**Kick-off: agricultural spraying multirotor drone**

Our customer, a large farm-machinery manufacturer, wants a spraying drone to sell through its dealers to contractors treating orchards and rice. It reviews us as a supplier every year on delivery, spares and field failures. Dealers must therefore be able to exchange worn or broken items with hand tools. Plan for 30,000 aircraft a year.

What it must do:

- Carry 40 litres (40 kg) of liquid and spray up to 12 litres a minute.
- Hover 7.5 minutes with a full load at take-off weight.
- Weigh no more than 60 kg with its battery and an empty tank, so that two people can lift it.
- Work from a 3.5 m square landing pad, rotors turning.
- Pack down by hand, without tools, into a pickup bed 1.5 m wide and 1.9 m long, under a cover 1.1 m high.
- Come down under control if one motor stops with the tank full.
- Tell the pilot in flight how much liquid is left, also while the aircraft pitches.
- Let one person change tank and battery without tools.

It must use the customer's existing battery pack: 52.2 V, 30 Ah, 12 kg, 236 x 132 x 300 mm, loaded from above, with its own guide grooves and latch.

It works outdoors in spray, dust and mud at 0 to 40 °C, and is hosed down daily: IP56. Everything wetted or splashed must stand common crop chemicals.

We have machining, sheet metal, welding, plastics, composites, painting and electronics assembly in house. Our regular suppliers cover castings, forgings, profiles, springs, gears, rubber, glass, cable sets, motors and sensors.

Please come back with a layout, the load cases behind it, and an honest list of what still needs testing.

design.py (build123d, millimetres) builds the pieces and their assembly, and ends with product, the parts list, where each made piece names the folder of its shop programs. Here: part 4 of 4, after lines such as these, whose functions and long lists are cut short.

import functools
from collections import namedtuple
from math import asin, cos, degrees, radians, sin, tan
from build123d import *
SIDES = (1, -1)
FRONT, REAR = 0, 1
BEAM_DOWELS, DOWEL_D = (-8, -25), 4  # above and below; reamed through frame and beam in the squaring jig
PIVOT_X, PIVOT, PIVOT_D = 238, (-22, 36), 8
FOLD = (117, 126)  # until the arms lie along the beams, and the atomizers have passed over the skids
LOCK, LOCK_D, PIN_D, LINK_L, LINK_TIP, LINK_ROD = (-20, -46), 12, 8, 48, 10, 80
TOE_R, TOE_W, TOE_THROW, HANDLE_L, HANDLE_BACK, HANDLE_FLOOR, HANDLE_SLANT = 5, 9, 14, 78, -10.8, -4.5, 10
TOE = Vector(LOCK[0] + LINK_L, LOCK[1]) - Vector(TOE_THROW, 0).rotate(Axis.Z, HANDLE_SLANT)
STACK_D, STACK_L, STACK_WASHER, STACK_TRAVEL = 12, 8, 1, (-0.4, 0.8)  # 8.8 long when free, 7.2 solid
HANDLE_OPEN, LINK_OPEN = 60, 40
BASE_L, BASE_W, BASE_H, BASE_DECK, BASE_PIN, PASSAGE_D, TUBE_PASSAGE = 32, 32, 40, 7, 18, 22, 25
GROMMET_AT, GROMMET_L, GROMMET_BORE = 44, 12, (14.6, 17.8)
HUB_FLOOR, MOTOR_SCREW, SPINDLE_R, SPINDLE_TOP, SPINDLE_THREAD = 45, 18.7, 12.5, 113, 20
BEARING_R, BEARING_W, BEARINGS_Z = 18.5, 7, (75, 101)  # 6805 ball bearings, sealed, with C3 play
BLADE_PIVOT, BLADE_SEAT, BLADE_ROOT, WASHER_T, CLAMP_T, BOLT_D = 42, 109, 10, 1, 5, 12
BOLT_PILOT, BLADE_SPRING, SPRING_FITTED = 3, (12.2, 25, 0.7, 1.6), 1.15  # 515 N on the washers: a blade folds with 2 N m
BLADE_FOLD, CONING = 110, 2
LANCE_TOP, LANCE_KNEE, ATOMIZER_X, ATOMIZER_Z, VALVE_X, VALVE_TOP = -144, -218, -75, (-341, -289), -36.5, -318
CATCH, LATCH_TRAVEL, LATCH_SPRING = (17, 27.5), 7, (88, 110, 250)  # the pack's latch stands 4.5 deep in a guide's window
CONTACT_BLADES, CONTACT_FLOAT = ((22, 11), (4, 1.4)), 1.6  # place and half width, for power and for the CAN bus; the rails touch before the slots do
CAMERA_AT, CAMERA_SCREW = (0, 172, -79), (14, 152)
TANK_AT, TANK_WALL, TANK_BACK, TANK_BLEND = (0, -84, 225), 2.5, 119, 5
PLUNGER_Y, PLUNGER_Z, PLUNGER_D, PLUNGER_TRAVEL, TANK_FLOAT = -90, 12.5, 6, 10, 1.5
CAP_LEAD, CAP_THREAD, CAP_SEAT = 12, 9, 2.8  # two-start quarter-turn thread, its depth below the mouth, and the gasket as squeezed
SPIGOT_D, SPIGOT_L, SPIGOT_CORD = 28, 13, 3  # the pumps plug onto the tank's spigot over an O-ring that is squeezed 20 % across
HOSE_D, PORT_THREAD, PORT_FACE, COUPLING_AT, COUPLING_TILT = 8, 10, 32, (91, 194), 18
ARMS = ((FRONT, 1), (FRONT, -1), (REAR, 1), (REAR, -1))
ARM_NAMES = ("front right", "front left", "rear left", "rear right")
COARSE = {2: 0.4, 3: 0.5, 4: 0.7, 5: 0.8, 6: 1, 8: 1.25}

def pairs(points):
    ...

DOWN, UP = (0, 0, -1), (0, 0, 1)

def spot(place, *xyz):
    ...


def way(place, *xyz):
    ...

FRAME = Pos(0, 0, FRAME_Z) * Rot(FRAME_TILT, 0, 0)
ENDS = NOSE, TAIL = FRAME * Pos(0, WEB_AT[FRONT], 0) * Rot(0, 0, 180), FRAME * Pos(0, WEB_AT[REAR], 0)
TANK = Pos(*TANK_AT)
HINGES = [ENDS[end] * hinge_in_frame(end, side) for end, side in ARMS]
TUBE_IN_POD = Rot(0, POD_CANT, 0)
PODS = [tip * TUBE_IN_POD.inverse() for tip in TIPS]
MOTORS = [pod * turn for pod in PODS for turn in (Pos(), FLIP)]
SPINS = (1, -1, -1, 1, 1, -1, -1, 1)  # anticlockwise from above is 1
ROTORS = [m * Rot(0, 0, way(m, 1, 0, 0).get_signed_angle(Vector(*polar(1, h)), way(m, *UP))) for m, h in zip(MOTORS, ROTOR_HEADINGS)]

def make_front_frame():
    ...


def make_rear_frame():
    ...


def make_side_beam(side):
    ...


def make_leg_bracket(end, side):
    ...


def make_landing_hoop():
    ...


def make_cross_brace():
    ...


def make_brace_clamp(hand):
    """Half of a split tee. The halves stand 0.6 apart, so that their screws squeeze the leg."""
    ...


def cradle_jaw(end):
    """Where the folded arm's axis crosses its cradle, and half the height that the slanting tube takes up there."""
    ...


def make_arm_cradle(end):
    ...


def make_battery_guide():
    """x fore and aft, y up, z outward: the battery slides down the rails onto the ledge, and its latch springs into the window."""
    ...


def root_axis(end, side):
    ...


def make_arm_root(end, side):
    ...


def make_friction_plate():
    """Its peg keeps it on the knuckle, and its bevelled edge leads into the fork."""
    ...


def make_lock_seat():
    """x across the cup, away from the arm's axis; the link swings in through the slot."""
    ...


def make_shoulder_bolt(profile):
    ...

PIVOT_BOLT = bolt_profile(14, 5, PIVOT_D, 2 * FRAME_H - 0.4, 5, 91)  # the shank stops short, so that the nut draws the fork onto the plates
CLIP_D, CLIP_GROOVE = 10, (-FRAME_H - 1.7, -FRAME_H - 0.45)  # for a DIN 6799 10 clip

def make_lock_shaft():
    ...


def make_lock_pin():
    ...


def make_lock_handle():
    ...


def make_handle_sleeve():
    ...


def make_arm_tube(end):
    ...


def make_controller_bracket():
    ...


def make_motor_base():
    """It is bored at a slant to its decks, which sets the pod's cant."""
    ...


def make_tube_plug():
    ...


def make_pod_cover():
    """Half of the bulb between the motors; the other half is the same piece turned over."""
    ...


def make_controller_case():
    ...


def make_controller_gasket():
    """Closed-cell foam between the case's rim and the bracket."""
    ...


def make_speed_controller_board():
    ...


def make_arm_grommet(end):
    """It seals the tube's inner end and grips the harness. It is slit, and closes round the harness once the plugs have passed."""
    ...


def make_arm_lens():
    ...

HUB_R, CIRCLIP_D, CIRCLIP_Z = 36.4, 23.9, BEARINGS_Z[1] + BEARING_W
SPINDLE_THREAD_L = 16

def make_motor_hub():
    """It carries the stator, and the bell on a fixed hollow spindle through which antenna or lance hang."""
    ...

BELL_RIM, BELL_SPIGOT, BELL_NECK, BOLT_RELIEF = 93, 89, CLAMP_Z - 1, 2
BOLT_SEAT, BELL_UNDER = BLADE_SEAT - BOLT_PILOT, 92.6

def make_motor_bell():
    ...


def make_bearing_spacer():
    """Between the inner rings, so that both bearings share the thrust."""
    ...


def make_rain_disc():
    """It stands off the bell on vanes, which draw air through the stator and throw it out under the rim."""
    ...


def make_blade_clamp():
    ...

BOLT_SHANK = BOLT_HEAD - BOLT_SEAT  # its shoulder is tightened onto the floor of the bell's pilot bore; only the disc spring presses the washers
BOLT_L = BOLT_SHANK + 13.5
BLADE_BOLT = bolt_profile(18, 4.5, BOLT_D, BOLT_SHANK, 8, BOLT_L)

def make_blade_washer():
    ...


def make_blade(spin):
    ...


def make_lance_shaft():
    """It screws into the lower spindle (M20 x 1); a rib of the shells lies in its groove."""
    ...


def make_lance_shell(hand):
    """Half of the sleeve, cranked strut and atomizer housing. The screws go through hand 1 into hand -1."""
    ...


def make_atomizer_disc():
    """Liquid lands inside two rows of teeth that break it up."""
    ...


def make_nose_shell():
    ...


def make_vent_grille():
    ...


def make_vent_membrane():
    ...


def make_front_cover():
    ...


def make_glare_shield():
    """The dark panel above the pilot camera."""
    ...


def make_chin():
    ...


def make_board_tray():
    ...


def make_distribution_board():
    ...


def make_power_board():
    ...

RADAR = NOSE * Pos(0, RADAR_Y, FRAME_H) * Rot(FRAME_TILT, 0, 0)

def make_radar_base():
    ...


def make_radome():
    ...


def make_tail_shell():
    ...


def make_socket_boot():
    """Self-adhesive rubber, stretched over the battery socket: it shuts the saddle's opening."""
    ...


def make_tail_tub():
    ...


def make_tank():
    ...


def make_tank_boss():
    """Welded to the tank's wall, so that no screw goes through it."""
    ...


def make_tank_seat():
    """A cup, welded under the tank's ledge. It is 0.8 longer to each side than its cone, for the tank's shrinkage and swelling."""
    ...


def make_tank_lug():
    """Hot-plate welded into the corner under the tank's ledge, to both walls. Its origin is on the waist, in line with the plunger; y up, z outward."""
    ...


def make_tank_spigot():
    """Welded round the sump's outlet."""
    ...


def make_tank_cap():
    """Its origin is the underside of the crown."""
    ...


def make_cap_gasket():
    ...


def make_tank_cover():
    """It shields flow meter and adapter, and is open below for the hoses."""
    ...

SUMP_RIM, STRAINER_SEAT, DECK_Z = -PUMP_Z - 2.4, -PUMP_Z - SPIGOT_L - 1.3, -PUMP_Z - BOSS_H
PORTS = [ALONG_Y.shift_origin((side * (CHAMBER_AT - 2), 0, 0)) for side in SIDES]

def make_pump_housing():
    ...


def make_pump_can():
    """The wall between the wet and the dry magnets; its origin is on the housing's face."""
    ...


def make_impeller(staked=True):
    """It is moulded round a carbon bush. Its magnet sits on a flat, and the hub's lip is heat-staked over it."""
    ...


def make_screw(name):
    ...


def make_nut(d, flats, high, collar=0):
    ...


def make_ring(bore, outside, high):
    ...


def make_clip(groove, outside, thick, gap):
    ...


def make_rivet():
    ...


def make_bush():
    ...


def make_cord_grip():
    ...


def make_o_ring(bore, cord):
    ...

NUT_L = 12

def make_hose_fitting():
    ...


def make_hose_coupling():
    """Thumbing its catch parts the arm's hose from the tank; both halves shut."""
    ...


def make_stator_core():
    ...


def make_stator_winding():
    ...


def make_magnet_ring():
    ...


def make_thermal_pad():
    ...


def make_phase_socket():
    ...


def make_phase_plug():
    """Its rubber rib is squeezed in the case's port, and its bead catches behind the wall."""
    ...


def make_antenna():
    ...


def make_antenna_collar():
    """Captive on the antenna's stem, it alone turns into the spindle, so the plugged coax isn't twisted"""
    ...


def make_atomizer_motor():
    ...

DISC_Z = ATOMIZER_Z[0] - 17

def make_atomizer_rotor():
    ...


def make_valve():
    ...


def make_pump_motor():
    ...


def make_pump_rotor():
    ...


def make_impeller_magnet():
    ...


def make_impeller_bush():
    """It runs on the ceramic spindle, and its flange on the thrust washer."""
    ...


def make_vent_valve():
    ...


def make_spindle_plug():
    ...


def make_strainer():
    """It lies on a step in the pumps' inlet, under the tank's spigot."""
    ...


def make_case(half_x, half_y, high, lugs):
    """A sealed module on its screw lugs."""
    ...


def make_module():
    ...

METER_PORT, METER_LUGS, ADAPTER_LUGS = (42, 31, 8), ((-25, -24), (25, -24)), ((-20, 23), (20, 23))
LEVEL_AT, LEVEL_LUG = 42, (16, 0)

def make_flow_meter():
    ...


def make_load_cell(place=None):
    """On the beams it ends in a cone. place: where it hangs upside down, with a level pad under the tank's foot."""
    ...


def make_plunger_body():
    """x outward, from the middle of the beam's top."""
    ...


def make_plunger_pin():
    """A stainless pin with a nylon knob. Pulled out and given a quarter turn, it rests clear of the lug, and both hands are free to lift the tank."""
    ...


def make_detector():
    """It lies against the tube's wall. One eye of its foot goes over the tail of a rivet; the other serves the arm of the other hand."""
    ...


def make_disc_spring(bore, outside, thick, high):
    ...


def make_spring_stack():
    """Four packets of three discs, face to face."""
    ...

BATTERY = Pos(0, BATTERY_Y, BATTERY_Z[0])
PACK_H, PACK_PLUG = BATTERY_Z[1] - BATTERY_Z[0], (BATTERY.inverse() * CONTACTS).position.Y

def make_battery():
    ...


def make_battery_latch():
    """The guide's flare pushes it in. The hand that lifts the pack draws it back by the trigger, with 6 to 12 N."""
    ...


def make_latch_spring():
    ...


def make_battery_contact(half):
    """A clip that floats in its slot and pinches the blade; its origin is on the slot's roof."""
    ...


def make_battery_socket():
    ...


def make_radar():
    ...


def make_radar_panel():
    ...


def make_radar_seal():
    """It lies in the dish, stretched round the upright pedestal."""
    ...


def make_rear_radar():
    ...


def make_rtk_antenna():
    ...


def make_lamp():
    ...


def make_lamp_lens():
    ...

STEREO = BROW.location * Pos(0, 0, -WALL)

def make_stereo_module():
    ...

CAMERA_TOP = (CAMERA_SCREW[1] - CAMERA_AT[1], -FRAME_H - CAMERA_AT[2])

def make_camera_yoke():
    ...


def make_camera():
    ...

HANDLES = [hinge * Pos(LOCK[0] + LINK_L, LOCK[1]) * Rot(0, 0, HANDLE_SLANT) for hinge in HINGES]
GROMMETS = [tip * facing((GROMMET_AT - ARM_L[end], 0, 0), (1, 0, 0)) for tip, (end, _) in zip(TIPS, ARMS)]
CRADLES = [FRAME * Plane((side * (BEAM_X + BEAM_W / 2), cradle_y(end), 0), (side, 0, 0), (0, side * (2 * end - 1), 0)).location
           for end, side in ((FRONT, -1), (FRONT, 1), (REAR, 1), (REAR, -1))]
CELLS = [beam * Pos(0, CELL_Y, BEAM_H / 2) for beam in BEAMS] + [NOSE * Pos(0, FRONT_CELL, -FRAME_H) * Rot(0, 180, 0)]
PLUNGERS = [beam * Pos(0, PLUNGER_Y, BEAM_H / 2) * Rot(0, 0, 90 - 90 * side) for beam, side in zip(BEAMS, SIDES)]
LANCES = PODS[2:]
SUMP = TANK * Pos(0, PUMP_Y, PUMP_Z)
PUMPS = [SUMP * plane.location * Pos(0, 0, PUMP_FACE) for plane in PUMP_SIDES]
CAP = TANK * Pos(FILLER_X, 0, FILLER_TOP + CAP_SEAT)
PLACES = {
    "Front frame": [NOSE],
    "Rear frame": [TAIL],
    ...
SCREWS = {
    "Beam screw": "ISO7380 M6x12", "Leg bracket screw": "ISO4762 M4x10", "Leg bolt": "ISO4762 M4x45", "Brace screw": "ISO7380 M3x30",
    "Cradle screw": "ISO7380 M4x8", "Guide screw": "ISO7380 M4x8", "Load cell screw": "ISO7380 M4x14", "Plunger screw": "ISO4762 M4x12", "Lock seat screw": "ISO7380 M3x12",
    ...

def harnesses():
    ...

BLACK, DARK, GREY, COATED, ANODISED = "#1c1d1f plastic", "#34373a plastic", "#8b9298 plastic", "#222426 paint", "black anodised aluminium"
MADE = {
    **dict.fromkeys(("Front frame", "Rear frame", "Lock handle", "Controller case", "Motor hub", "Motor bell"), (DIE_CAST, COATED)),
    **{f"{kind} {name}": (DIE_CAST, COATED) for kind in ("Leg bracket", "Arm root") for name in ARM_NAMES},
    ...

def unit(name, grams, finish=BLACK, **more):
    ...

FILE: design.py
def thread(male, d, start, end, pitch=None):
    return {"male": male, "d": d, "pitch": pitch or COARSE[d], "from": tuple(start), "to": tuple(end)}


def tapped(points, z0, z1):
    return [thread(False, 3, (*p, z0), (*p, z1)) for p in points]


def pieces():
    motor = "frameless sensorless brushless outrunner motor 100 x 33, 48 rpm/V, 52 V 4000 W"
    spinner, pump = "sealed brushless atomizer motor with driver 52 V 250 W", "sealed sensorless brushless pump motor with magnet coupling 52 V 100 W"
    gimbal, lamp = "pilot camera on tilt servo with encoder 12 V 4 W", "twin LED lamp 12 V 6 W"
    aerial, radar = "dipole antenna 2.4 and 5.8 GHz with captive collar", "rotating phased array radar with motor, encoder and slip ring 12 V 8 W"
    pack = "lithium battery 14S 52.2 V 30 Ah with protection, fuse, thermistor, switch, CAN bus and sprung latch"
    plunger = f"flanged indexing plunger with rest position, stainless pin {PLUNGER_D} x {PLUNGER_TRAVEL}, spring 6 to 20 N"
    listed = {name: {"folder": "arm_lens" if name.endswith("lens") else name.lower().replace(" ", "_"), "material": material, "finish": finish}
              for name, (material, finish) in MADE.items()}
    planned = {
        "Pivot bolt": [thread(True, 5, (0, 0, -82.5), (0, 0, -91))],
        "Blade bolt": [thread(True, 8, (0, 0, -BOLT_SHANK), (0, 0, -BOLT_L))],
        "Motor bell": [thread(False, 8, (side * BLADE_PIVOT, 0, BOLT_SEAT - BOLT_RELIEF), (side * BLADE_PIVOT, 0, BELL_UNDER)) for side in SIDES],
        "Motor hub": [thread(False, SPINDLE_THREAD, (0, 0, SPINDLE_TOP), (0, 0, SPINDLE_TOP - SPINDLE_THREAD_L), 1)],
        "Pump housing": [thread(False, PORT_THREAD, *(spot(port.location, 0, 0, z) for z in (PORT_FACE, PORT_FACE - 11)), 1) for port in PORTS],
        "Lance shaft": [thread(True, SPINDLE_THREAD, (0, 0, 2 - SPINDLE_TOP), (0, 0, 14 - SPINDLE_TOP), 1)],
    }
    for name, threads in planned.items():
        listed[name]["threads"] = threads
    standard = {**SCREWS, "Leg nut": "ISO10511 M4", "Lock nut": "ISO10511 M4", "Brace nut": "ISO10511 M3", "Pivot nut": "ISO7040 M5", "Atomizer nut": "ISO7040 M6",
                "RTK nut": "ISO4035 M10x1", "Setting nut": "ISO4032 M4", "Lock clip": "DIN6799 10", "Lock link": f"ROD M4x{LINK_ROD}", "Handle magnet": "MAGNET 12x4",
                "Beam dowel": f"ISO2338 {DOWEL_D}x12", "Bearing inner ring": "BEARING 6805", "Bearing outer ring": "BEARING 6805"}
    return listed | {name: {"bought": size, "finish": {"BEARING": "steel", "MAGNET": "nickel", "ISO2338": "stainless steel"}.get(size.split()[0], "zinc flake steel")}
                     for name, size in standard.items()} | {
        "Pivot washer": unit("thick washer DIN 7349 M5", 2.4, "stainless steel", material="stainless steel 304"),
        "Cable bush": unit("nylon cable bush for a 14 mm hole", 0.4, material="PA6"),
        "Cord grip": unit("split rubber grommet 6 for a 16 mm hole", 1.5, "black rubber", material="rubber EPDM"),
        "Passage bush": unit("nylon sleeve 20 x 22 x 18", 1.4, material="PA6"),
        "Arm rivet": unit("blind rivet ISO 15983 4 x 10", 1, "stainless steel", material="stainless steel 304"),
        "Circlip": unit("circlip DIN 471 25 x 1.2", 2, "stainless steel", material="stainless spring steel 301", flexible=True),
        "Stator": unit(motor, 520, "steel"),
        "Stator winding": unit(motor, 230, "copper"),
        "Magnet ring": unit(motor, 340, "#3a3d40 paint"),
        "Thermal pad": unit("self-adhesive acrylic thermal pad 30 x 38 x 2", 5, "grey rubber", material="rubber"),
        "Phase socket": unit("three-pole board socket for 4 mm bullets, 80 V 60 A, 120 A for 10 s", 6),
        "Phase plug": unit("overmoulded sealing plug with three 4 mm bullets, 80 V 60 A, 120 A for 10 s", 8, "black rubber", material="TPE"),
        "Radio antenna": unit(aerial, 20),
        "Antenna collar": unit(aerial, 10, threads=[thread(True, SPINDLE_THREAD, (0, 0, -SPINDLE_TOP), (0, 0, 10 - SPINDLE_TOP), 1)]),
        "Spindle plug": unit("nylon blanking plug M20 x 1", 3, material="PA6", threads=[thread(True, SPINDLE_THREAD, (0, 0, 0), (0, 0, -10), 1)]),
        "Atomizer motor": unit(spinner, 210, COATED),
        "Atomizer shaft": unit(spinner, 40, "stainless steel", threads=[thread(True, 6, (0, 0, DISC_Z + 1), (0, 0, DISC_Z - 9))]),
        "Drip valve": unit("diaphragm anti-drip check valve with barb and union nut for 8 x 6 hose", 22),
        "Hose fitting": unit("hose fitting M10 x 1 with sealing ring, barb and union nut for 8 x 6 hose", 9, "stainless steel", material="stainless steel 304",
                             threads=[thread(True, PORT_THREAD, (0, 0, 0), (0, 0, -8), 1)]),
        "Hose coupling": unit("dry-break quick coupling with union nuts for 8 x 6 hose, 8 bar", 9, DARK),
        "Pump motor": unit(pump, 240, COATED),
        "Pump magnet cup": unit(pump, 90, "steel"),
        "Impeller magnet": unit(pump, 28, DARK),
        "Impeller bush": unit("flanged carbon-graphite pump bush 4 x 6 x 25, flange 9 x 1", 0.8, DARK, material="carbon-graphite"),
        "Pump spindle": unit("ceramic pump spindle 4 x 36", 2, "white ceramic", material="ceramic"),
        "Thrust washer": unit("ceramic thrust washer 4.1 x 9 x 1", 0.2, "white ceramic", material="ceramic"),
        "Pump seal": {"bought": "ORING 44x2", "material": "rubber FKM"},
        "Spigot seal": {"bought": f"ORING {SPIGOT_D}x{SPIGOT_CORD}", "material": "rubber FKM"},
        "Strainer": unit("basket strainer 28", 1, material="PP"),
        "Vent membrane": unit("self-adhesive vent membrane on polyester backing 70 x 24", 0.5, material="PET", flexible=True),
        "Radar seal": unit("V-ring for a 75 to 80 shaft", 5, "black rubber", material="rubber EPDM"),
        "Vent valve": unit("duckbill vent valve for an 8 mm hole", 0.7, "black rubber", material="rubber FKM"),
        "Flow meter": unit("two-channel electromagnetic flow meter 12 V 1 W, with barbs and union nuts for 8 x 6 hose", 220),
        "Tank adapter": unit("sealed tank adapter with two pump drivers 52 V 5 A", 110),
        "Level sensor": unit("capacitive empty sensor 12 V", 12),
        "Side load cell": unit("beam load cell 50 kg with load cone", 45, "stainless steel"),
        "Front load cell": unit("beam load cell 50 kg with swivel pad", 45, "stainless steel"),
        "Tank plunger": unit(plunger, 35, COATED),
        "Tank plunger pin": unit(plunger, 8),
        "Arm detector": unit("potted Hall switch 12 V, 4 mT", 3),
        "Lock spring": unit("stack of 12 disc springs 12 x 4.2 x 0.6, 4 x 3, 8.8 long, 1200 N at 8", 5.6, "stainless steel", material="stainless spring steel 301"),
        "Lock washer": unit("large washer ISO 7093 M4", 0.8, "stainless steel", material="stainless steel 304"),
        "Blade spring": unit("disc spring DIN 2093 C 25 x 12.2 x 0.7, 515 N at 1.15", 2.1, "stainless steel", material="stainless spring steel 301", flexible=True),
        "Battery": unit(pack, 11960, DARK),
        "Battery latch": unit(pack, 28),
        "Latch spring": unit(pack, 1, "stainless steel", material="stainless spring steel 301"),
        "Power contact": unit(pack, 6.5, "copper", material="beryllium copper", flexible=True),
        "Signal contact": unit(pack, 1.6, "copper", material="beryllium copper", flexible=True),
        "Battery socket": unit("battery connector 60 V 400 A, 650 A for 10 s, with two signal blades", 240),
        "Spray module": unit("sealed spray control and weighing module 12 V 2 W", 90, "aluminium"),
        "Avionics module": unit("sealed flight controller with IMU and barometer 12 V 6 W", 120, "aluminium"),
        "Radio module": unit("sealed radio and RTK receiver 12 V 4 W", 90, "aluminium"),
        "Radar": unit(radar, 130, DARK, threads=tapped(pairs([(22, 0)]), 0, 8)),
        "Radar panel": unit(radar, 90, "#1d5c34 plastic"),
        "Rear radar": unit("backward and downward radar 12 V 4 W", 110, threads=tapped(pairs([(32, 0)]), 0, 8)),
        "RTK antenna": unit("RTK GNSS antenna", 35, GREY, threads=[thread(True, 10, (0, 0, 0), (0, 0, -9), 1)]),
        "Lamp": unit(lamp, 40, threads=tapped([(0, 20), (0, -20)], 0, 7)),
        "Lamp lens": unit(lamp, 2, "chrome"),
        "Stereo camera": unit("stereo vision module 12 V 3 W", 70, threads=tapped(pairs([(28, 0)]), 0, -8)),
        "Camera yoke": unit(gimbal, 70, DARK, threads=tapped(pairs([(CAMERA_SCREW[0], CAMERA_TOP[0])]), CAMERA_TOP[1], CAMERA_TOP[1] - 7)),
        "Pilot camera": unit(gimbal, 45),
    }


# ---- What moves ----

def copies(name, k=0, of=1):
    """The copies of a piece that belong to the k-th of so many like units."""
    each = len(PLACES[name]) // of
    return [f"{name}-{k * each + n + 1}" for n in range(each)]


def share(k, of, *names):
    return [copy for name in names for copy in copies(name, k, of)]


def place_of(copy):
    name, _, number = copy.rpartition("-")
    return PLACES[name][int(number) - 1]


ROTOR_NAMES = [f"{arm} {level} rotor" for arm in ARM_NAMES for level in ("upper", "lower")]
BLADE_NAMES = [f"{rotor} blade {n}" for rotor in ROTOR_NAMES for n in (1, 2)]
BLADES = [f"Propeller blade {'CCW' if spin > 0 else 'CW'}-{2 * SPINS[:m].count(spin) + n}" for m, spin in enumerate(SPINS) for n in (1, 2)]
ROOTS = [f"Arm root {name}-1" for name in ARM_NAMES]
TUBES = copies("Front arm tube") + copies("Rear arm tube")
SEALS = copies("Front arm grommet") + copies("Rear arm grommet")
LENSES = copies("Red lens") + copies("Green lens")
FORKS = ["Front frame-1"] * 2 + ["Rear frame-1"] * 2
HANDS = ("left", "right")
PARKED = (175, 120, -175, -120, 85, 175, -85, -175)  # where each rotor's folded blades point, in its pod
HALF_FOLDED = (30, 108)  # where the front and the rear arms wait while the others swing past them


def bodies():
    moving = {"frame": ["Front frame-1"]}
    for k, arm in enumerate(ARM_NAMES):
        below = share(k, 2, "Radio antenna", "Antenna collar") if k < 2 else share(k - 2, 2, "Lance shaft", "Lance shell A", "Lance shell B", "Lance screw", "Atomizer motor", "Drip valve")
        moving[f"{arm} arm"] = [ROOTS[k], TUBES[k], SEALS[k], *below, *LENSES[2 * k:2 * k + 2]] + share(
            k, 4, "Friction plate", "Arm rivet", "Controller bracket", "Controller case", "Thermal pad", "Speed controller board", "Controller board screw",
            "Lock seat", "Lock seat screw", "Arm detector", "Controller gasket", "Phase socket", "Phase plug", "Controller screw", "Motor base", "Base screw",
            "Passage bush", "Tube plug", "Pod cover", "Pod cover screw", "Motor hub", "Motor screw", "Stator", "Stator winding", "Bearing inner ring", "Bearing spacer", "Circlip", "Spindle plug")
        inner, outer = copies("Lock washer", k, 4)
        moving[f"{arm} link"] = share(k, 4, "Lock shaft", "Lock clip", "Lock spring") + [inner]
        moving[f"{arm} rod"] = share(k, 4, "Lock link", "Lock nut", "Setting nut", "Lock pin") + [outer]
        moving[f"{arm} handle"] = share(k, 4, "Lock handle", "Handle sleeve", "Handle magnet")
    for m, rotor in enumerate(ROTOR_NAMES):
        moving[rotor] = share(m, 8, "Motor bell", "Magnet ring", "Bearing outer ring", "Rain disc", "Rain disc screw", "Blade washer", "Blade clamp", "Blade spring", "Blade bolt")
    moving |= {name: [blade] for name, blade in zip(BLADE_NAMES, BLADES)}
    for k, hand in enumerate(HANDS):
        moving[f"{hand} atomizer"] = share(k, 2, "Atomizer shaft", "Atomizer disc", "Atomizer nut")
        moving[f"{hand} pump"] = share(k, 2, "Pump magnet cup", "Impeller magnet", "Impeller", "Impeller bush")  # one body, though only the magnets' pull joins them
        moving[f"{hand} tank lock"] = share(k, 2, "Tank plunger pin")
    return moving | {"camera": ["Pilot camera-1"], "radar": ["Radar panel-1"], "battery latch": ["Battery latch-1"], "cap": ["Tank cap-1", "Cap gasket-1", "Vent valve-1"]}


def hinge(name, carrier, place, axis=UP, **more):
    return {"name": name, "type": "hinge", "on": carrier, "moves": name, "at": tuple(place.position), "axis": tuple(way(place, *axis)), **more}


def slide(*args, **more):
    return hinge(*args, **more) | {"type": "slide"}


def parked(*arms):
    """Rotors turned and blades laid together, ready for these arms to fold."""
    values = {}
    for m in (2 * k + level for k in arms for level in (0, 1)):
        now = -way(PODS[m // 2], 1, 0, 0).get_signed_angle(way(ROTORS[m], 1, 0, 0), way(PODS[m // 2], *DOWN))
        values[ROTOR_NAMES[m]] = round(SPINS[m] * ((PARKED[m] + 90 - now) % 360 - 180))
        values |= {BLADE_NAMES[2 * m]: 90, BLADE_NAMES[2 * m + 1]: -90}
    return values


def unlocked(k):
    return {f"{ARM_NAMES[k]} handle": HANDLE_OPEN, f"{ARM_NAMES[k]} link": LINK_OPEN}


def joints():
    listed = []
    for k, (arm, (end, _)) in enumerate(zip(ARM_NAMES, ARMS)):
        ready = parked(k, 3 - k) | unlocked(k) | unlocked(3 - k) | {f"{ARM_NAMES[3 - k]} arm": HALF_FOLDED[1 - end]}
        # While the toe is in its cup, handle, link and rod move together. Each runs through its own range once the toe is out
        listed += [hinge(f"{arm} arm", "frame", HINGES[k] * Pos(*PIVOT), range=[0, FOLD[end]], after=ready, holds_by=[f"Friction plate-{2 * k + 1}", FORKS[k]]),
                   hinge(f"{arm} link", "frame", HINGES[k] * Pos(*LOCK), DOWN, range=[0, LINK_OPEN], after={f"{arm} handle": HANDLE_OPEN}, holds_by="hand"),
                   slide(f"{arm} rod", f"{arm} link", HINGES[k] * Pos(*LOCK), (1, 0, 0), range=STACK_TRAVEL, after=unlocked(k)),
                   hinge(f"{arm} handle", f"{arm} rod", HANDLES[k], DOWN, range=[0, HANDLE_OPEN], after={f"{arm} link": LINK_OPEN}, holds_by=share(k, 4, "Lock handle", "Lock seat"))]
    for m, rotor in enumerate(ROTOR_NAMES):
        listed.append(hinge(rotor, f"{ARM_NAMES[m // 2]} arm", MOTORS[m] * Pos(0, 0, BELL_RIM), (0, 0, SPINS[m] * (1 - m % 2 * 2))))
    for b, blade in enumerate(BLADES):
        listed.append(hinge(BLADE_NAMES[b], ROTOR_NAMES[b // 2], place_of(blade), range=[-BLADE_FOLD, BLADE_FOLD], holds_by=[f"Blade washer-{2 * b + 2}", blade]))
    for k, hand in enumerate(HANDS):
        listed += [hinge(f"{hand} atomizer", f"rear {hand} arm", LANCES[k] * Pos(ATOMIZER_X, 0, ATOMIZER_Z[0])), hinge(f"{hand} pump", "frame", PUMPS[k]),
                   slide(f"{hand} tank lock", "frame", PLUNGERS[k] * Pos(0, 0, PLUNGER_Z), (1, 0, 0), range=[0, PLUNGER_TRAVEL], holds_by=share(k, 2, "Tank plunger", "Tank plunger pin"))]
    return listed + [hinge("camera", "frame", place_of("Pilot camera-1"), (-1, 0, 0), range=[-15, 90]), hinge("radar", "frame", place_of("Radar panel-1") * Pos(0, 0, 12)),
                     slide("battery latch", "frame", BATTERY * Pos(90, 0, PACK_H - 14), (-1, 0, 0), range=[0, LATCH_TRAVEL]),
                     hinge("cap", "frame", CAP, range=[0, 90], pitch=CAP_LEAD, comes_out=True, holds_by=["Cap gasket-1", "Tank-1"]) | {"type": "screw"}]


def stops():
    listed = []
    for k, (arm, (end, _)) in enumerate(zip(ARM_NAMES, ARMS)):
        ends = (("arm", 0, ROOTS[k], FORKS[k]), ("arm", FOLD[end], TUBES[k], TUBES[k].replace("tube", "cradle")), ("link", LINK_OPEN, f"Lock washer-{2 * k + 2}", ROOTS[k]),
                ("rod", STACK_TRAVEL[0], f"Setting nut-{k + 1}", f"Lock shaft-{k + 1}"),
                *(("handle", at, f"Lock handle-{k + 1}", f"Lock link-{k + 1}") for at in (0, HANDLE_OPEN)))
        listed += [{"joint": f"{arm} {joint}", "at": at, "between": between} for joint, at, *between in ends]
    listed += [{"joint": f"{hand} tank lock", "at": at, "between": share(k, 2, "Tank plunger pin", "Tank plunger")} for k, hand in enumerate(HANDS) for at in (0, PLUNGER_TRAVEL)]
    return listed + [{"joint": "battery latch", "at": at, "between": ["Battery latch-1", "Battery-1"]} for at in (0, LATCH_TRAVEL)]


def springs():
    def between(copy, first, second, length):
        return {"copy": copy, "from": [first, tuple(place_of(copy).position)], "to": [second, tuple(spot(place_of(copy), 0, 0, length))]}

    stacks = [between(f"Lock spring-{k + 1}", f"{arm} link", f"{arm} rod", STACK_L) for k, arm in enumerate(ARM_NAMES)]
    return stacks + [between("Latch spring-1", "frame", "battery latch", LATCH_SPRING[1] - LATCH_SPRING[0])]


def cradle_lips():
    """Each lip bends where its jaw leaves the strut."""
    listed = []
    for k, (end, _) in enumerate(ARMS):
        axis, y, half = cradle_jaw(end)
        for n, face in enumerate(SIDES, 1):
            low, high = sorted((y + face * 15, y + face * 45))
            listed.append({"name": f"{ARM_NAMES[k]} cradle lip {n}", "of": TUBES[k].replace("tube", "cradle"), "box": [[axis - 12, low, -15], [axis + 30, high, 15]],
                           "at": tuple(spot(CRADLES[k], axis - 12, y + face * half, 0)), "axis": tuple(way(CRADLES[k], 0, 0, face)), "range": [0, 6.5]})
    return listed


def drives():
    listed = [{"joint": rotor, "by": [f"Stator-{m + 1}", f"Magnet ring-{m + 1}"], "rated": 10, "peak": 19, "speed": 12000} for m, rotor in enumerate(ROTOR_NAMES)]
    for k, hand in enumerate(HANDS):
        listed += [{"joint": f"{hand} atomizer", "by": share(k, 2, "Atomizer motor", "Atomizer shaft"), "rated": 0.2, "peak": 0.4, "speed": 66000},
                   {"joint": f"{hand} pump", "by": share(k, 2, "Pump motor", "Pump magnet cup"), "rated": 0.1, "peak": 0.2, "speed": 54000}]
    return listed + [{"joint": "camera", "by": ["Camera yoke-1", "Pilot camera-1"], "rated": 0.05, "peak": 0.15, "speed": 90},
                     {"joint": "radar", "by": ["Radar-1", "Radar panel-1"], "rated": 0.02, "peak": 0.05, "speed": 5400}]

def joins():
    def each(first, second, how):
        first, second = (copies(n) if isinstance(n, str) else n for n in (first, second))
        return [[a, second[k * len(second) // len(first)], how] for k, a in enumerate(first)]

    return [*each(TUBES, ROOTS, "glue"), *each("Controller bracket", TUBES, "glue"), *each("Motor base", TUBES, "glue"), *each("Tube plug", TUBES, "glue"),
            *each("Arm rivet", ROOTS, "press"),  # blind rivets: setting swells them in their holes and forms a head inside the tube
            *each(LENSES, "Controller case", "glue"), *each("Thermal pad", "Controller case", "glue"), *each(SEALS, TUBES, "press"),
            *each("Passage bush", "Motor base", "glue"), *each("Handle sleeve", "Lock handle", "glue"), *each("Cable bush", ["Left beam-1", "Right beam-1", *FORKS[2:]], "snap"),
            *each("Stator", "Motor hub", "glue"), *each("Magnet ring", "Motor bell", "glue"), *each("Bearing outer ring", "Motor bell", "press"),
            *each("Circlip", "Motor hub", "snap"), *each("Friction plate", ROOTS, "press"), *each("Beam dowel", ["Left beam-1", "Right beam-1"], "press"),
            *each("Handle magnet", "Lock handle", "glue"), *each("Arm detector", TUBES, "glue"), *each("Controller gasket", "Controller case", "glue"),
            *each("Phase socket", "Speed controller board", "solder"), *each("Phase plug", "Controller case", "press"),
            *each("Vent membrane", "Nose shell", "glue"), *each("Radar seal", "Radar base", "press"), *each("Socket boot", "Tail shell", "glue"),
            *each("Tank seat", "Tank", "weld"), *each("Tank lug", "Tank", "weld"), *each("Tank spigot", "Tank", "weld"),
            *each("Radome", "Radar base", "glue"), *each("Vent grille", "Nose shell", "weld"), *each("Glare shield", "Front cover", "weld"),
            *each("Cord grip", "Chin", "snap"), *each("Battery socket", "Power board", "solder"), *each("Tank boss", "Tank", "weld"),
            *each("Pump spindle", "Pump can", "press"), *each("Impeller", "Impeller magnet", "stake"), *each("Impeller", "Impeller bush", "overmould"),
            *each("Cap gasket", "Tank cap", "press"), *each("Vent valve", "Tank cap", "snap"),
            *each("Tank seat", "Side load cell", "rests"), *each("Tank", "Front load cell", "rests"),
            *[["Battery-1", guide, "rests"] for guide in copies("Battery guide")]]


# ---- Order of assembly ----

def fit(names, along=UP, travel=60):
    """Steps that bring these copies in, each along that axis of its own."""
    steps = {}
    for copy in names:
        out = tuple(round(v, 5) + 0.0 for v in way(place_of(copy), *along))
        steps.setdefault((copy.rpartition("-")[0], out), {"put": [], "from": out, "travel": travel})["put"].append(copy)
    return list(steps.values())


def together(names, along=UP, travel=60):
    return [{"put": names, "from": tuple(way(place_of(names[0]), *along)), "travel": travel}]


def group(name, first, steps, along=UP, travel=100, place=None):
    """Built aside on its first copy, then brought in."""
    return [{"group": name, "steps": [{"put": [first]}, *steps]}, {"put": [f"@{name}"], "from": tuple(way(place or place_of(first), *along)), "travel": travel}]


def landing_steps():
    steps = []
    for hoop, arms in ((1, (1, 2)), (2, (0, 3))):
        feet = [s for k in arms for s in fit([f"Leg bracket {ARM_NAMES[k]}-1"], DOWN) + fit(share(k, 4, "Leg bolt", "Leg nut"))]
        steps += group(f"hoop {hoop}", f"Landing hoop-{hoop}", feet, DOWN, place=FRAME) + fit([c for k in arms for c in copies("Leg bracket screw", k, 4)])
    steps += fit(copies("Brace clamp A")[::2]) + fit(copies("Brace clamp B")[1::2], DOWN) + fit(copies("Cross brace"), DOWN)
    return steps + fit(copies("Brace clamp B")[::2], DOWN) + fit(copies("Brace clamp A")[1::2]) + fit(share(0, 1, "Brace screw", "Brace nut"))


def motor_steps(m):
    own = functools.partial(share, m, 8)
    lower, upper = zip(own("Bearing inner ring"), own("Bearing outer ring"))
    bell = together(lower, DOWN) + fit(own("Bearing spacer")) + together(upper) + fit(own("Magnet ring"), DOWN) + fit(own("Rain disc", "Rain disc screw"))
    stator = group(f"stator {m + 1}", *own("Motor hub"), together(own("Stator", "Stator winding"), travel=80))
    return stator + fit(own("Motor screw"), travel=90) + group(f"bell {m + 1}", *own("Motor bell"), bell) + fit(own("Circlip"))


def lance_steps(k):
    own = functools.partial(share, k, 2)
    return (fit(own("Lance shaft"), DOWN) + fit(own("Lance shell B"), (0, -1, 0)) + together(own("Atomizer motor", "Atomizer shaft"), (0, 1, 0))
            + fit(own("Drip valve", "Lance shell A"), (0, 1, 0)) + fit(own("Lance screw")) + fit(own("Atomizer disc"), DOWN) + fit(own("Atomizer nut")))


def arm_steps(k):
    own = functools.partial(share, k, 4)
    steps = fit(own("Arm detector"), (-1, 0, 0), 80) + fit([ROOTS[k]], tuple(root_axis(*ARMS[k]).z_dir * -1), 100) + fit(own("Arm rivet", "Lock seat", "Lock seat screw", "Friction plate"), travel=20)
    steps += fit(own("Controller bracket"), (1, 0, 0), 250) + fit(own("Motor base"), tuple(way(TUBE_IN_POD, 1, 0, 0)), 250)
    steps += fit(own("Base screw")) + fit(own("Passage bush"), DOWN) + motor_steps(2 * k) + motor_steps(2 * k + 1)
    steps.append({"put": [SEALS[k]], "path": [tuple(way(GROMMETS[k], *DOWN) * (GROMMET_AT + 13)), tuple(way(HINGES[k], 0, 1, 0) * 80)]})
    inner, outer = own("Lock washer")
    link = fit(own("Lock shaft"), travel=100) + fit(own("Lock clip"), (-1, 0, 0), 18) + group(f"{ARM_NAMES[k]} link", *own("Lock link"), fit(own("Setting nut"), travel=80))
    link += [step for copy in (inner, *own("Lock spring"), outer, *own("Lock nut")) for step in fit([copy], travel=20)]
    lever = fit(own("Handle magnet")) + fit(own("Handle sleeve"), (1, 0, 0)) + fit(own("Lock pin"))
    return (link + group(f"{ARM_NAMES[k]} arm", TUBES[k], steps, (1, 0, 0), place=HINGES[k]) + fit(own("Pivot bolt", "Pivot washer", "Pivot nut"), travel=100)
            + group(f"{ARM_NAMES[k]} lever", *own("Lock handle"), lever, (1, 0, 0), 60, HINGES[k]))


def controller_steps(m):
    own = functools.partial(share, m, 8)
    inside = fit(own("Thermal pad"), DOWN) + group(f"controller board {m + 1}", *own("Speed controller board"), fit(own("Phase socket")), DOWN)
    inside += fit(own("Controller board screw") + [LENSES[m]]) + fit(own("Controller gasket"), DOWN)
    return group(f"controller {m + 1}", *own("Controller case"), inside) + fit(own("Phase plug"), (1, 0, 0), 16)


def pod_steps(k):
    own = functools.partial(share, k, 4)
    below = together(share(k, 2, "Radio antenna", "Antenna collar"), DOWN) if k < 2 else lance_steps(k - 2)
    return (below + controller_steps(2 * k) + controller_steps(2 * k + 1) + fit(own("Controller screw", "Tube plug", "Spindle plug"))
            + fit(own("Pod cover"), (0, 1, 0), 100) + fit(own("Pod cover screw")))


def body_steps():
    every = functools.partial(share, 0, 1)
    chin = fit(every("Spray module", "Avionics module", "Radio module", "Module screw")) + fit(every("Cord grip"), DOWN)
    face = (together(["Lamp-1", *copies("Lamp lens", 0, 2)]) + together(["Lamp-2", *copies("Lamp lens", 1, 2)]) + fit(every("Lamp screw"), travel=15)
            + together(["Camera yoke-1", "Pilot camera-1"], DOWN) + fit(every("Yoke screw")) + fit(every("Stereo camera"), tuple(way(STEREO.inverse(), 0, -1, 0))) + fit(every("Stereo screw", "Glare shield")))
    mast = together(every("Radar", "Radar panel")) + fit(copies("Radar screw", 0, 2), travel=120) + fit(every("Radome"), travel=100)
    return (group("chin", "Chin-1", chin, DOWN) + group("tail tub", "Tail tub-1", fit(every("Rear radar") + copies("Radar screw", 1, 2)), (0, 1, -0.02), 250) + fit(every("Tub screw"))
            + fit(every("Board tray"), (0, 1, 1), 150) + fit(every("Tray screw", "Distribution board"), travel=100) + group("power unit", "Power board-1", fit(every("Battery socket")), (0, 0.11, 1))
            + fit(every("Board screw", "Socket screw"), travel=90) + group("face", "Front cover-1", face, (0, 1, 0.1))
            + group("radar", "Radar base-1", mast) + fit(every("Radar base screw", "Front cover screw")))


def shell_steps():
    vents = fit(copies("Vent grille")) + fit(copies("Vent membrane"), DOWN, 20)
    return (group("tail shell", "Tail shell-1", fit(share(0, 1, "RTK antenna", "RTK nut"))) + group("nose shell", "Nose shell-1", vents, travel=220, place=RADAR)
            + fit(copies("Shell screw") + copies("Socket boot")) + fit(copies("Radar seal"), tuple(way(NOSE.inverse() * RADAR, *UP)), 150))


def tank_steps():
    every, screws = functools.partial(share, 0, 1), copies("Tank screw")
    pumps = []
    for k, hand in enumerate(HANDS):
        own = functools.partial(share, k, 2)
        wet = fit(own("Pump spindle", "Pump seal"), DOWN) + group(f"{hand} impeller", *own("Impeller bush"), fit(own("Impeller", "Impeller magnet")), DOWN) + fit(own("Thrust washer"), DOWN)
        pumps += group(f"{hand} can", *own("Pump can"), wet) + together(own("Pump motor", "Pump magnet cup")) + fit(own("Pump screw"), travel=90)
    steps = fit(every("Tank boss", "Tank seat", "Tank spigot")) + fit(every("Tank lug"), (0, -1, 1))
    steps += group("pumps", "Pump housing-1", pumps + fit(every("Hose fitting", "Strainer", "Spigot seal")), DOWN)
    steps += fit(every("Flow meter", "Tank adapter", "Level sensor", "Hose coupling") + screws[4:]) + fit(every("Tank cover") + screws[:4])
    cap, twist = group("cap", "Tank cap-1", fit(every("Cap gasket", "Vent valve")))
    twist = {"put": twist["put"], "path": [(0, 0, CAP_LEAD / 4), (0, 0, 40)], "lead": CAP_LEAD, "at": tuple(CAP.position)}
    tank, lowering = group("tank", "Tank-1", steps + [cap, twist], travel=600)
    drawn_back = {pin: tuple(way(place_of(pin), 1, 0, 0) * PLUNGER_TRAVEL) for pin in every("Tank plunger pin")}
    return [tank, lowering | {"aside": drawn_back}]


def blade_steps(m):
    washers = copies("Blade washer", m, 8)
    return fit(washers[::2]) + fit(BLADES[2 * m:2 * m + 2], DOWN if m % 2 else UP, 20) + fit(washers[1::2]) + fit(share(m, 8, "Blade clamp", "Blade spring", "Blade bolt"))


def order():
    every = functools.partial(share, 0, 1)
    steps = [{"put": ["Front frame-1"]}] + fit(every("Left beam", "Right beam", "Rear frame"), (0, 1, 0)) + fit(every("Beam screw", "Beam dowel"))
    steps += fit(every("Front arm cradle", "Rear arm cradle"), (1, 0, 0)) + fit(every("Battery guide"), DOWN)
    steps += fit(every("Cradle screw", "Guide screw", "Cable bush", "Side load cell", "Front load cell", "Load cell screw"))
    steps += [step for k in range(2) for step in together(share(k, 2, "Tank plunger", "Tank plunger pin"))] + fit(every("Plunger screw")) + landing_steps()
    for k in range(4):
        steps += arm_steps(k) + blade_steps(2 * k) + blade_steps(2 * k + 1)
    steps += body_steps()
    for k in range(4):
        steps += pod_steps(k)
    return steps + tank_steps() + shell_steps() + together(every("Battery", "Battery latch", "Latch spring", "Power contact", "Signal contact"), travel=400)


def toggled(angle):
    """The locks with their handles lifted so far, toes still in the cups."""
    reach, bend = TOE - Vector(LOCK), radians(angle - HANDLE_SLANT)
    off = TOE_THROW * sin(bend)
    values = {"handle": angle, "link": degrees(asin(off / reach.length) - asin(reach.Y / reach.length)), "rod": (reach.length ** 2 - off ** 2) ** 0.5 + TOE_THROW * cos(bend) - LINK_L}
    return {f"{arm} {joint}": round(value, 2) for arm in ARM_NAMES for joint, value in values.items()}


def show():
    turns = 1440
    running = dict.fromkeys([*ROTOR_NAMES, "radar"], turns) | {f"{hand} {wheel}": 2 * turns for hand in HANDS for wheel in ("pump", "atomizer")}
    stowed = {name: value + turns * (name in ROTOR_NAMES) for name, value in parked(0, 1, 2, 3).items()}
    opening = [*map(toggled, (5, 10, 15, 20, 25)), {f"{arm} handle": HANDLE_OPEN for arm in ARM_NAMES} | {f"{arm} link": 19 for arm in ARM_NAMES}]
    folded = [{f"{arm} arm": angle for arm in ARM_NAMES[2 * end:2 * end + 2]} for end, angle in ((REAR, HALF_FOLDED[REAR]), (FRONT, FOLD[FRONT]), (REAR, FOLD[REAR]))]
    folded[-1] |= {ROTOR_NAMES[m]: stowed[ROTOR_NAMES[m]] + tuck for m, tuck in ((1, 120), (3, 120), (4, 65), (6, 65))}
    return [{"light": True, "seconds": 0.3},
            {"move": running | {"camera": 60}, "seconds": 3.2, "steady": True},
            {"move": stowed, "seconds": 0.7},
            *({"move": move, "seconds": 0.1, "steady": True} for move in opening),
            {"move": {f"{arm} link": LINK_OPEN for arm in ARM_NAMES}, "seconds": 0.2},
            *({"move": move, "seconds": 0.7} for move in folded)]


def placed(name, piece=None):
    piece = piece or make_screw(SCREWS[name])
    return [place * piece for place in PLACES[name]]


if __name__ == "__main__":
    assembly = Compound(children=[
        *placed("Front frame", make_front_frame()),  # Front frame
        *placed("Rear frame", make_rear_frame()),  # Rear frame
        *placed("Left beam", make_side_beam(1)),  # Left beam
        *placed("Right beam", make_side_beam(-1)),  # Right beam
        *placed("Beam screw"),  # Beam screw
        *placed("Beam dowel", make_ring(0, DOWEL_D, 12)),  # Beam dowel
        *placed("Leg bracket front right", make_leg_bracket(FRONT, 1)),  # Leg bracket front right
        *placed("Leg bracket front left", make_leg_bracket(FRONT, -1)),  # Leg bracket front left
        *placed("Leg bracket rear left", make_leg_bracket(REAR, 1)),  # Leg bracket rear left
        *placed("Leg bracket rear right", make_leg_bracket(REAR, -1)),  # Leg bracket rear right
        *placed("Leg bracket screw"),  # Leg bracket screw
        *placed("Landing hoop", make_landing_hoop()),  # Landing hoop
        *placed("Leg bolt"),  # Leg bolt
        *placed("Leg nut", make_nut(4, 7, 3.2, 1.8)),  # Leg nut
        *placed("Cross brace", make_cross_brace()),  # Cross brace
        *placed("Brace clamp A", make_brace_clamp(1)),  # Brace clamp A
        *placed("Brace clamp B", make_brace_clamp(-1)),  # Brace clamp B
        *placed("Brace screw"),  # Brace screw
        *placed("Brace nut", make_nut(3, 5.5, 2.4, 1.6)),  # Brace nut
        *placed("Front arm cradle", make_arm_cradle(FRONT)),  # Front arm cradle
        *placed("Rear arm cradle", make_arm_cradle(REAR)),  # Rear arm cradle
        *placed("Cradle screw"),  # Cradle screw
        *placed("Battery guide", make_battery_guide()),  # Battery guide
        *placed("Guide screw"),  # Guide screw
        *placed("Side load cell", make_load_cell()),  # Side load cell
        *placed("Front load cell", make_load_cell(CELLS[2])),  # Front load cell
        *placed("Load cell screw"),  # Load cell screw
        *placed("Tank plunger", make_plunger_body()),  # Tank plunger
        *placed("Tank plunger pin", make_plunger_pin()),  # Tank plunger pin
        *placed("Plunger screw"),  # Plunger screw
        *placed("Cable bush", make_bush()),  # Cable bush
        *placed("Arm detector", make_detector()),  # Arm detector
        *placed("Arm root front right", make_arm_root(FRONT, 1)),  # Arm root front right
        *placed("Arm root front left", make_arm_root(FRONT, -1)),  # Arm root front left
        *placed("Arm root rear left", make_arm_root(REAR, 1)),  # Arm root rear left
        *placed("Arm root rear right", make_arm_root(REAR, -1)),  # Arm root rear right
        *placed("Friction plate", make_friction_plate()),  # Friction plate
        *placed("Pivot bolt", make_shoulder_bolt(PIVOT_BOLT)),  # Pivot bolt
        *placed("Pivot washer", make_ring(5.3, 15, 2)),  # Pivot washer
        *placed("Pivot nut", make_nut(5, 8, 4.7, 1.5)),  # Pivot nut
        *placed("Lock shaft", make_lock_shaft()),  # Lock shaft
        *placed("Lock clip", make_clip(CLIP_D, 20, 1.2, 8.4)),  # Lock clip
        *placed("Lock link", make_ring(0, 4, -LINK_ROD)),  # Lock link
        *placed("Lock spring", make_spring_stack()),  # Lock spring
        *placed("Lock washer", make_ring(4.3, STACK_D, STACK_WASHER)),  # Lock washer
        *placed("Lock nut", make_nut(4, 7, 3.2, 1.8)),  # Lock nut
        *placed("Setting nut", make_nut(4, 7, 3.2)),  # Setting nut
        *placed("Lock pin", make_lock_pin()),  # Lock pin
        *placed("Lock handle", make_lock_handle()),  # Lock handle
        *placed("Handle sleeve", make_handle_sleeve()),  # Handle sleeve
        *placed("Handle magnet", make_ring(0, 12, 4)),  # Handle magnet
        *placed("Lock seat", make_lock_seat()),  # Lock seat
        *placed("Lock seat screw"),  # Lock seat screw
        *placed("Front arm tube", make_arm_tube(FRONT)),  # Front arm tube
        *placed("Rear arm tube", make_arm_tube(REAR)),  # Rear arm tube
        *placed("Arm rivet", make_rivet()),  # Arm rivet
        *placed("Controller bracket", make_controller_bracket()),  # Controller bracket
        *placed("Front arm grommet", make_arm_grommet(FRONT)),  # Front arm grommet
        *placed("Rear arm grommet", make_arm_grommet(REAR)),  # Rear arm grommet
        *placed("Controller case", make_controller_case()),  # Controller case
        *placed("Controller gasket", make_controller_gasket()),  # Controller gasket
        *placed("Phase socket", make_phase_socket()),  # Phase socket
        *placed("Phase plug", make_phase_plug()),  # Phase plug
        *placed("Thermal pad", make_thermal_pad()),  # Thermal pad
        *placed("Speed controller board", make_speed_controller_board()),  # Speed controller board
        *placed("Controller board screw"),  # Controller board screw
        *placed("Controller screw"),  # Controller screw
        *placed("Red lens", make_arm_lens()),  # Red lens
        *placed("Green lens", make_arm_lens()),  # Green lens
        *placed("Motor base", make_motor_base()),  # Motor base
        *placed("Base screw"),  # Base screw
        *placed("Passage bush", make_ring(20, PASSAGE_D - 0.1, 18)),  # Passage bush
        *placed("Tube plug", make_tube_plug()),  # Tube plug
        *placed("Pod cover", make_pod_cover()),  # Pod cover
        *placed("Pod cover screw"),  # Pod cover screw
        *placed("Motor hub", make_motor_hub()),  # Motor hub
        *placed("Motor screw"),  # Motor screw
        *placed("Stator", make_stator_core()),  # Stator
        *placed("Stator winding", make_stator_winding()),  # Stator winding
        *placed("Bearing inner ring", make_ring(2 * SPINDLE_R, 28.8, BEARING_W)),  # Bearing inner ring
        *placed("Bearing outer ring", make_ring(29, 2 * BEARING_R, BEARING_W)),  # Bearing outer ring
        *placed("Bearing spacer", make_bearing_spacer()),  # Bearing spacer
        *placed("Circlip", make_clip(CIRCLIP_D, 28.6, 1.2, 3)),  # Circlip
        *placed("Spindle plug", make_spindle_plug()),  # Spindle plug
        *placed("Motor bell", make_motor_bell()),  # Motor bell
        *placed("Magnet ring", make_magnet_ring()),  # Magnet ring
        *placed("Rain disc", make_rain_disc()),  # Rain disc
        *placed("Rain disc screw"),  # Rain disc screw
        *placed("Blade washer", make_blade_washer()),  # Blade washer
        *placed("Propeller blade CCW", make_blade(1)),  # Propeller blade CCW
        *placed("Propeller blade CW", make_blade(-1)),  # Propeller blade CW
        *placed("Blade clamp", make_blade_clamp()),  # Blade clamp
        *placed("Blade spring", make_disc_spring(*BLADE_SPRING)),  # Blade spring
        *placed("Blade bolt", make_shoulder_bolt(BLADE_BOLT)),  # Blade bolt
        *placed("Radio antenna", make_antenna()),  # Radio antenna
        *placed("Antenna collar", make_antenna_collar()),  # Antenna collar
        *placed("Lance shaft", make_lance_shaft()),  # Lance shaft
        *placed("Lance shell A", make_lance_shell(1)),  # Lance shell A
        *placed("Lance shell B", make_lance_shell(-1)),  # Lance shell B
        *placed("Lance screw"),  # Lance screw
        *placed("Atomizer motor", make_atomizer_motor()),  # Atomizer motor
        *placed("Atomizer shaft", make_atomizer_rotor()),  # Atomizer shaft
        *placed("Atomizer disc", make_atomizer_disc()),  # Atomizer disc
        *placed("Atomizer nut", make_nut(6, 10, 5.2, 1.8)),  # Atomizer nut
        *placed("Drip valve", make_valve()),  # Drip valve
        *placed("Chin", make_chin()),  # Chin
        *placed("Cord grip", make_cord_grip()),  # Cord grip
        *placed("Tub screw"),  # Tub screw
        *placed("Spray module", make_module()),  # Spray module
        *placed("Avionics module", make_module()),  # Avionics module
        *placed("Radio module", make_module()),  # Radio module
        *placed("Module screw"),  # Module screw
        *placed("Board tray", make_board_tray()),  # Board tray
        *placed("Tray screw"),  # Tray screw
        *placed("Distribution board", make_distribution_board()),  # Distribution board
        *placed("Board screw"),  # Board screw
        *placed("Front cover", make_front_cover()),  # Front cover
        *placed("Front cover screw"),  # Front cover screw
        *placed("Glare shield", make_glare_shield()),  # Glare shield
        *placed("Lamp", make_lamp()),  # Lamp
        *placed("Lamp lens", make_lamp_lens()),  # Lamp lens
        *placed("Lamp screw"),  # Lamp screw
        *placed("Stereo camera", make_stereo_module()),  # Stereo camera
        *placed("Stereo screw"),  # Stereo screw
        *placed("Camera yoke", make_camera_yoke()),  # Camera yoke
        *placed("Pilot camera", make_camera()),  # Pilot camera
        *placed("Yoke screw"),  # Yoke screw
        *placed("Radar base", make_radar_base()),  # Radar base
        *placed("Radar base screw"),  # Radar base screw
        *placed("Radar", make_radar()),  # Radar
        *placed("Radar panel", make_radar_panel()),  # Radar panel
        *placed("Radar screw"),  # Radar screw
        *placed("Radome", make_radome()),  # Radome
        *placed("Nose shell", make_nose_shell()),  # Nose shell
        *placed("Vent grille", make_vent_grille()),  # Vent grille
        *placed("Vent membrane", make_vent_membrane()),  # Vent membrane
        *placed("Radar seal", make_radar_seal()),  # Radar seal
        *placed("Shell screw"),  # Shell screw
        *placed("Tail tub", make_tail_tub()),  # Tail tub
        *placed("Rear radar", make_rear_radar()),  # Rear radar
        *placed("Power board", make_power_board()),  # Power board
        *placed("Battery socket", make_battery_socket()),  # Battery socket
        *placed("Socket screw"),  # Socket screw
        *placed("Tail shell", make_tail_shell()),  # Tail shell
        *placed("Socket boot", make_socket_boot()),  # Socket boot
        *placed("RTK antenna", make_rtk_antenna()),  # RTK antenna
        *placed("RTK nut", make_nut(10, 16, 5)),  # RTK nut
        *placed("Battery", make_battery()),  # Battery
        *placed("Battery latch", make_battery_latch()),  # Battery latch
        *placed("Latch spring", make_latch_spring()),  # Latch spring
        *placed("Power contact", make_battery_contact(CONTACT_BLADES[0][1])),  # Power contact
        *placed("Signal contact", make_battery_contact(CONTACT_BLADES[1][1])),  # Signal contact
        *placed("Tank", make_tank()),  # Tank
        *placed("Tank seat", make_tank_seat()),  # Tank seat
        *placed("Tank lug", make_tank_lug()),  # Tank lug
        *placed("Tank spigot", make_tank_spigot()),  # Tank spigot
        *placed("Tank boss", make_tank_boss()),  # Tank boss
        *placed("Tank screw"),  # Tank screw
        *placed("Tank cap", make_tank_cap()),  # Tank cap
        *placed("Cap gasket", make_cap_gasket()),  # Cap gasket
        *placed("Vent valve", make_vent_valve()),  # Vent valve
        *placed("Tank cover", make_tank_cover()),  # Tank cover
        *placed("Flow meter", make_flow_meter()),  # Flow meter
        *placed("Tank adapter", make_case(36, 19, 22, ADAPTER_LUGS)),  # Tank adapter
        *placed("Level sensor", make_case(12, 9, 10, [LEVEL_LUG])),  # Level sensor
        *placed("Strainer", make_strainer()),  # Strainer
        *placed("Spigot seal", make_o_ring(SPIGOT_D, SPIGOT_CORD)),  # Spigot seal
        *placed("Hose coupling", make_hose_coupling()),  # Hose coupling
        *placed("Hose fitting", make_hose_fitting()),  # Hose fitting
        *placed("Pump housing", make_pump_housing()),  # Pump housing
        *placed("Pump can", make_pump_can()),  # Pump can
        *placed("Pump seal", make_o_ring(44, 2)),  # Pump seal
        *placed("Pump spindle", make_ring(0, 4, 36)),  # Pump spindle
        *placed("Thrust washer", make_ring(4.1, 9, 1)),  # Thrust washer
        *placed("Impeller", make_impeller()),  # Impeller
        *placed("Impeller bush", make_impeller_bush()),  # Impeller bush
        *placed("Impeller magnet", make_impeller_magnet()),  # Impeller magnet
        *placed("Pump motor", make_pump_motor()),  # Pump motor
        *placed("Pump magnet cup", make_pump_rotor()),  # Pump magnet cup
        *placed("Pump screw"),  # Pump screw
    ])
    product = {
        "name": "Coaxial agricultural spraying multirotor drone, 40 litres",
        "yearly": 30000,
        "pieces": pieces(),
        "bodies": bodies(),
        "joins": joins(),
        "joints": joints(),
        "stops": stops(),
        "springs": springs(),
        "limbs": cradle_lips(),
        "followers": [{"joint": lip["name"], "between": [lip["name"], lip["of"].replace("cradle", "tube")], "toward": -1} for lip in cradle_lips()],
        "drives": drives(),
        "balances": True,
        "tolerances": {"together": [[f"{end} frame", f"{hand} beam"] for end in ("Front", "Rear") for hand in ("Left", "Right")]},
        "tools": [{"on": "Tank-1", "at": tuple(spot(TANK, 0, 0, TANK_WALL)), "payload_kg": 40}],
        "harnesses": harnesses(),
        "order": order(),
        "show": show(),
        "spec": {"grams": 50000, "volts": 52.2, "watts": 12500, "run_hours": 0.125, "ip": 56, "use": "outdoor, wet", "celsius": [0, 40], "rpm": 2000,
                 "flows": [{"of": "water", "bar": 2, "bore": 5, "in": tuple(spot(SUMP, 0, 0, SUMP_RIM)), "out": tuple(spot(fitting, 0, 0, NUT_L))} for fitting in PLACES["Hose fitting"]]},
    }
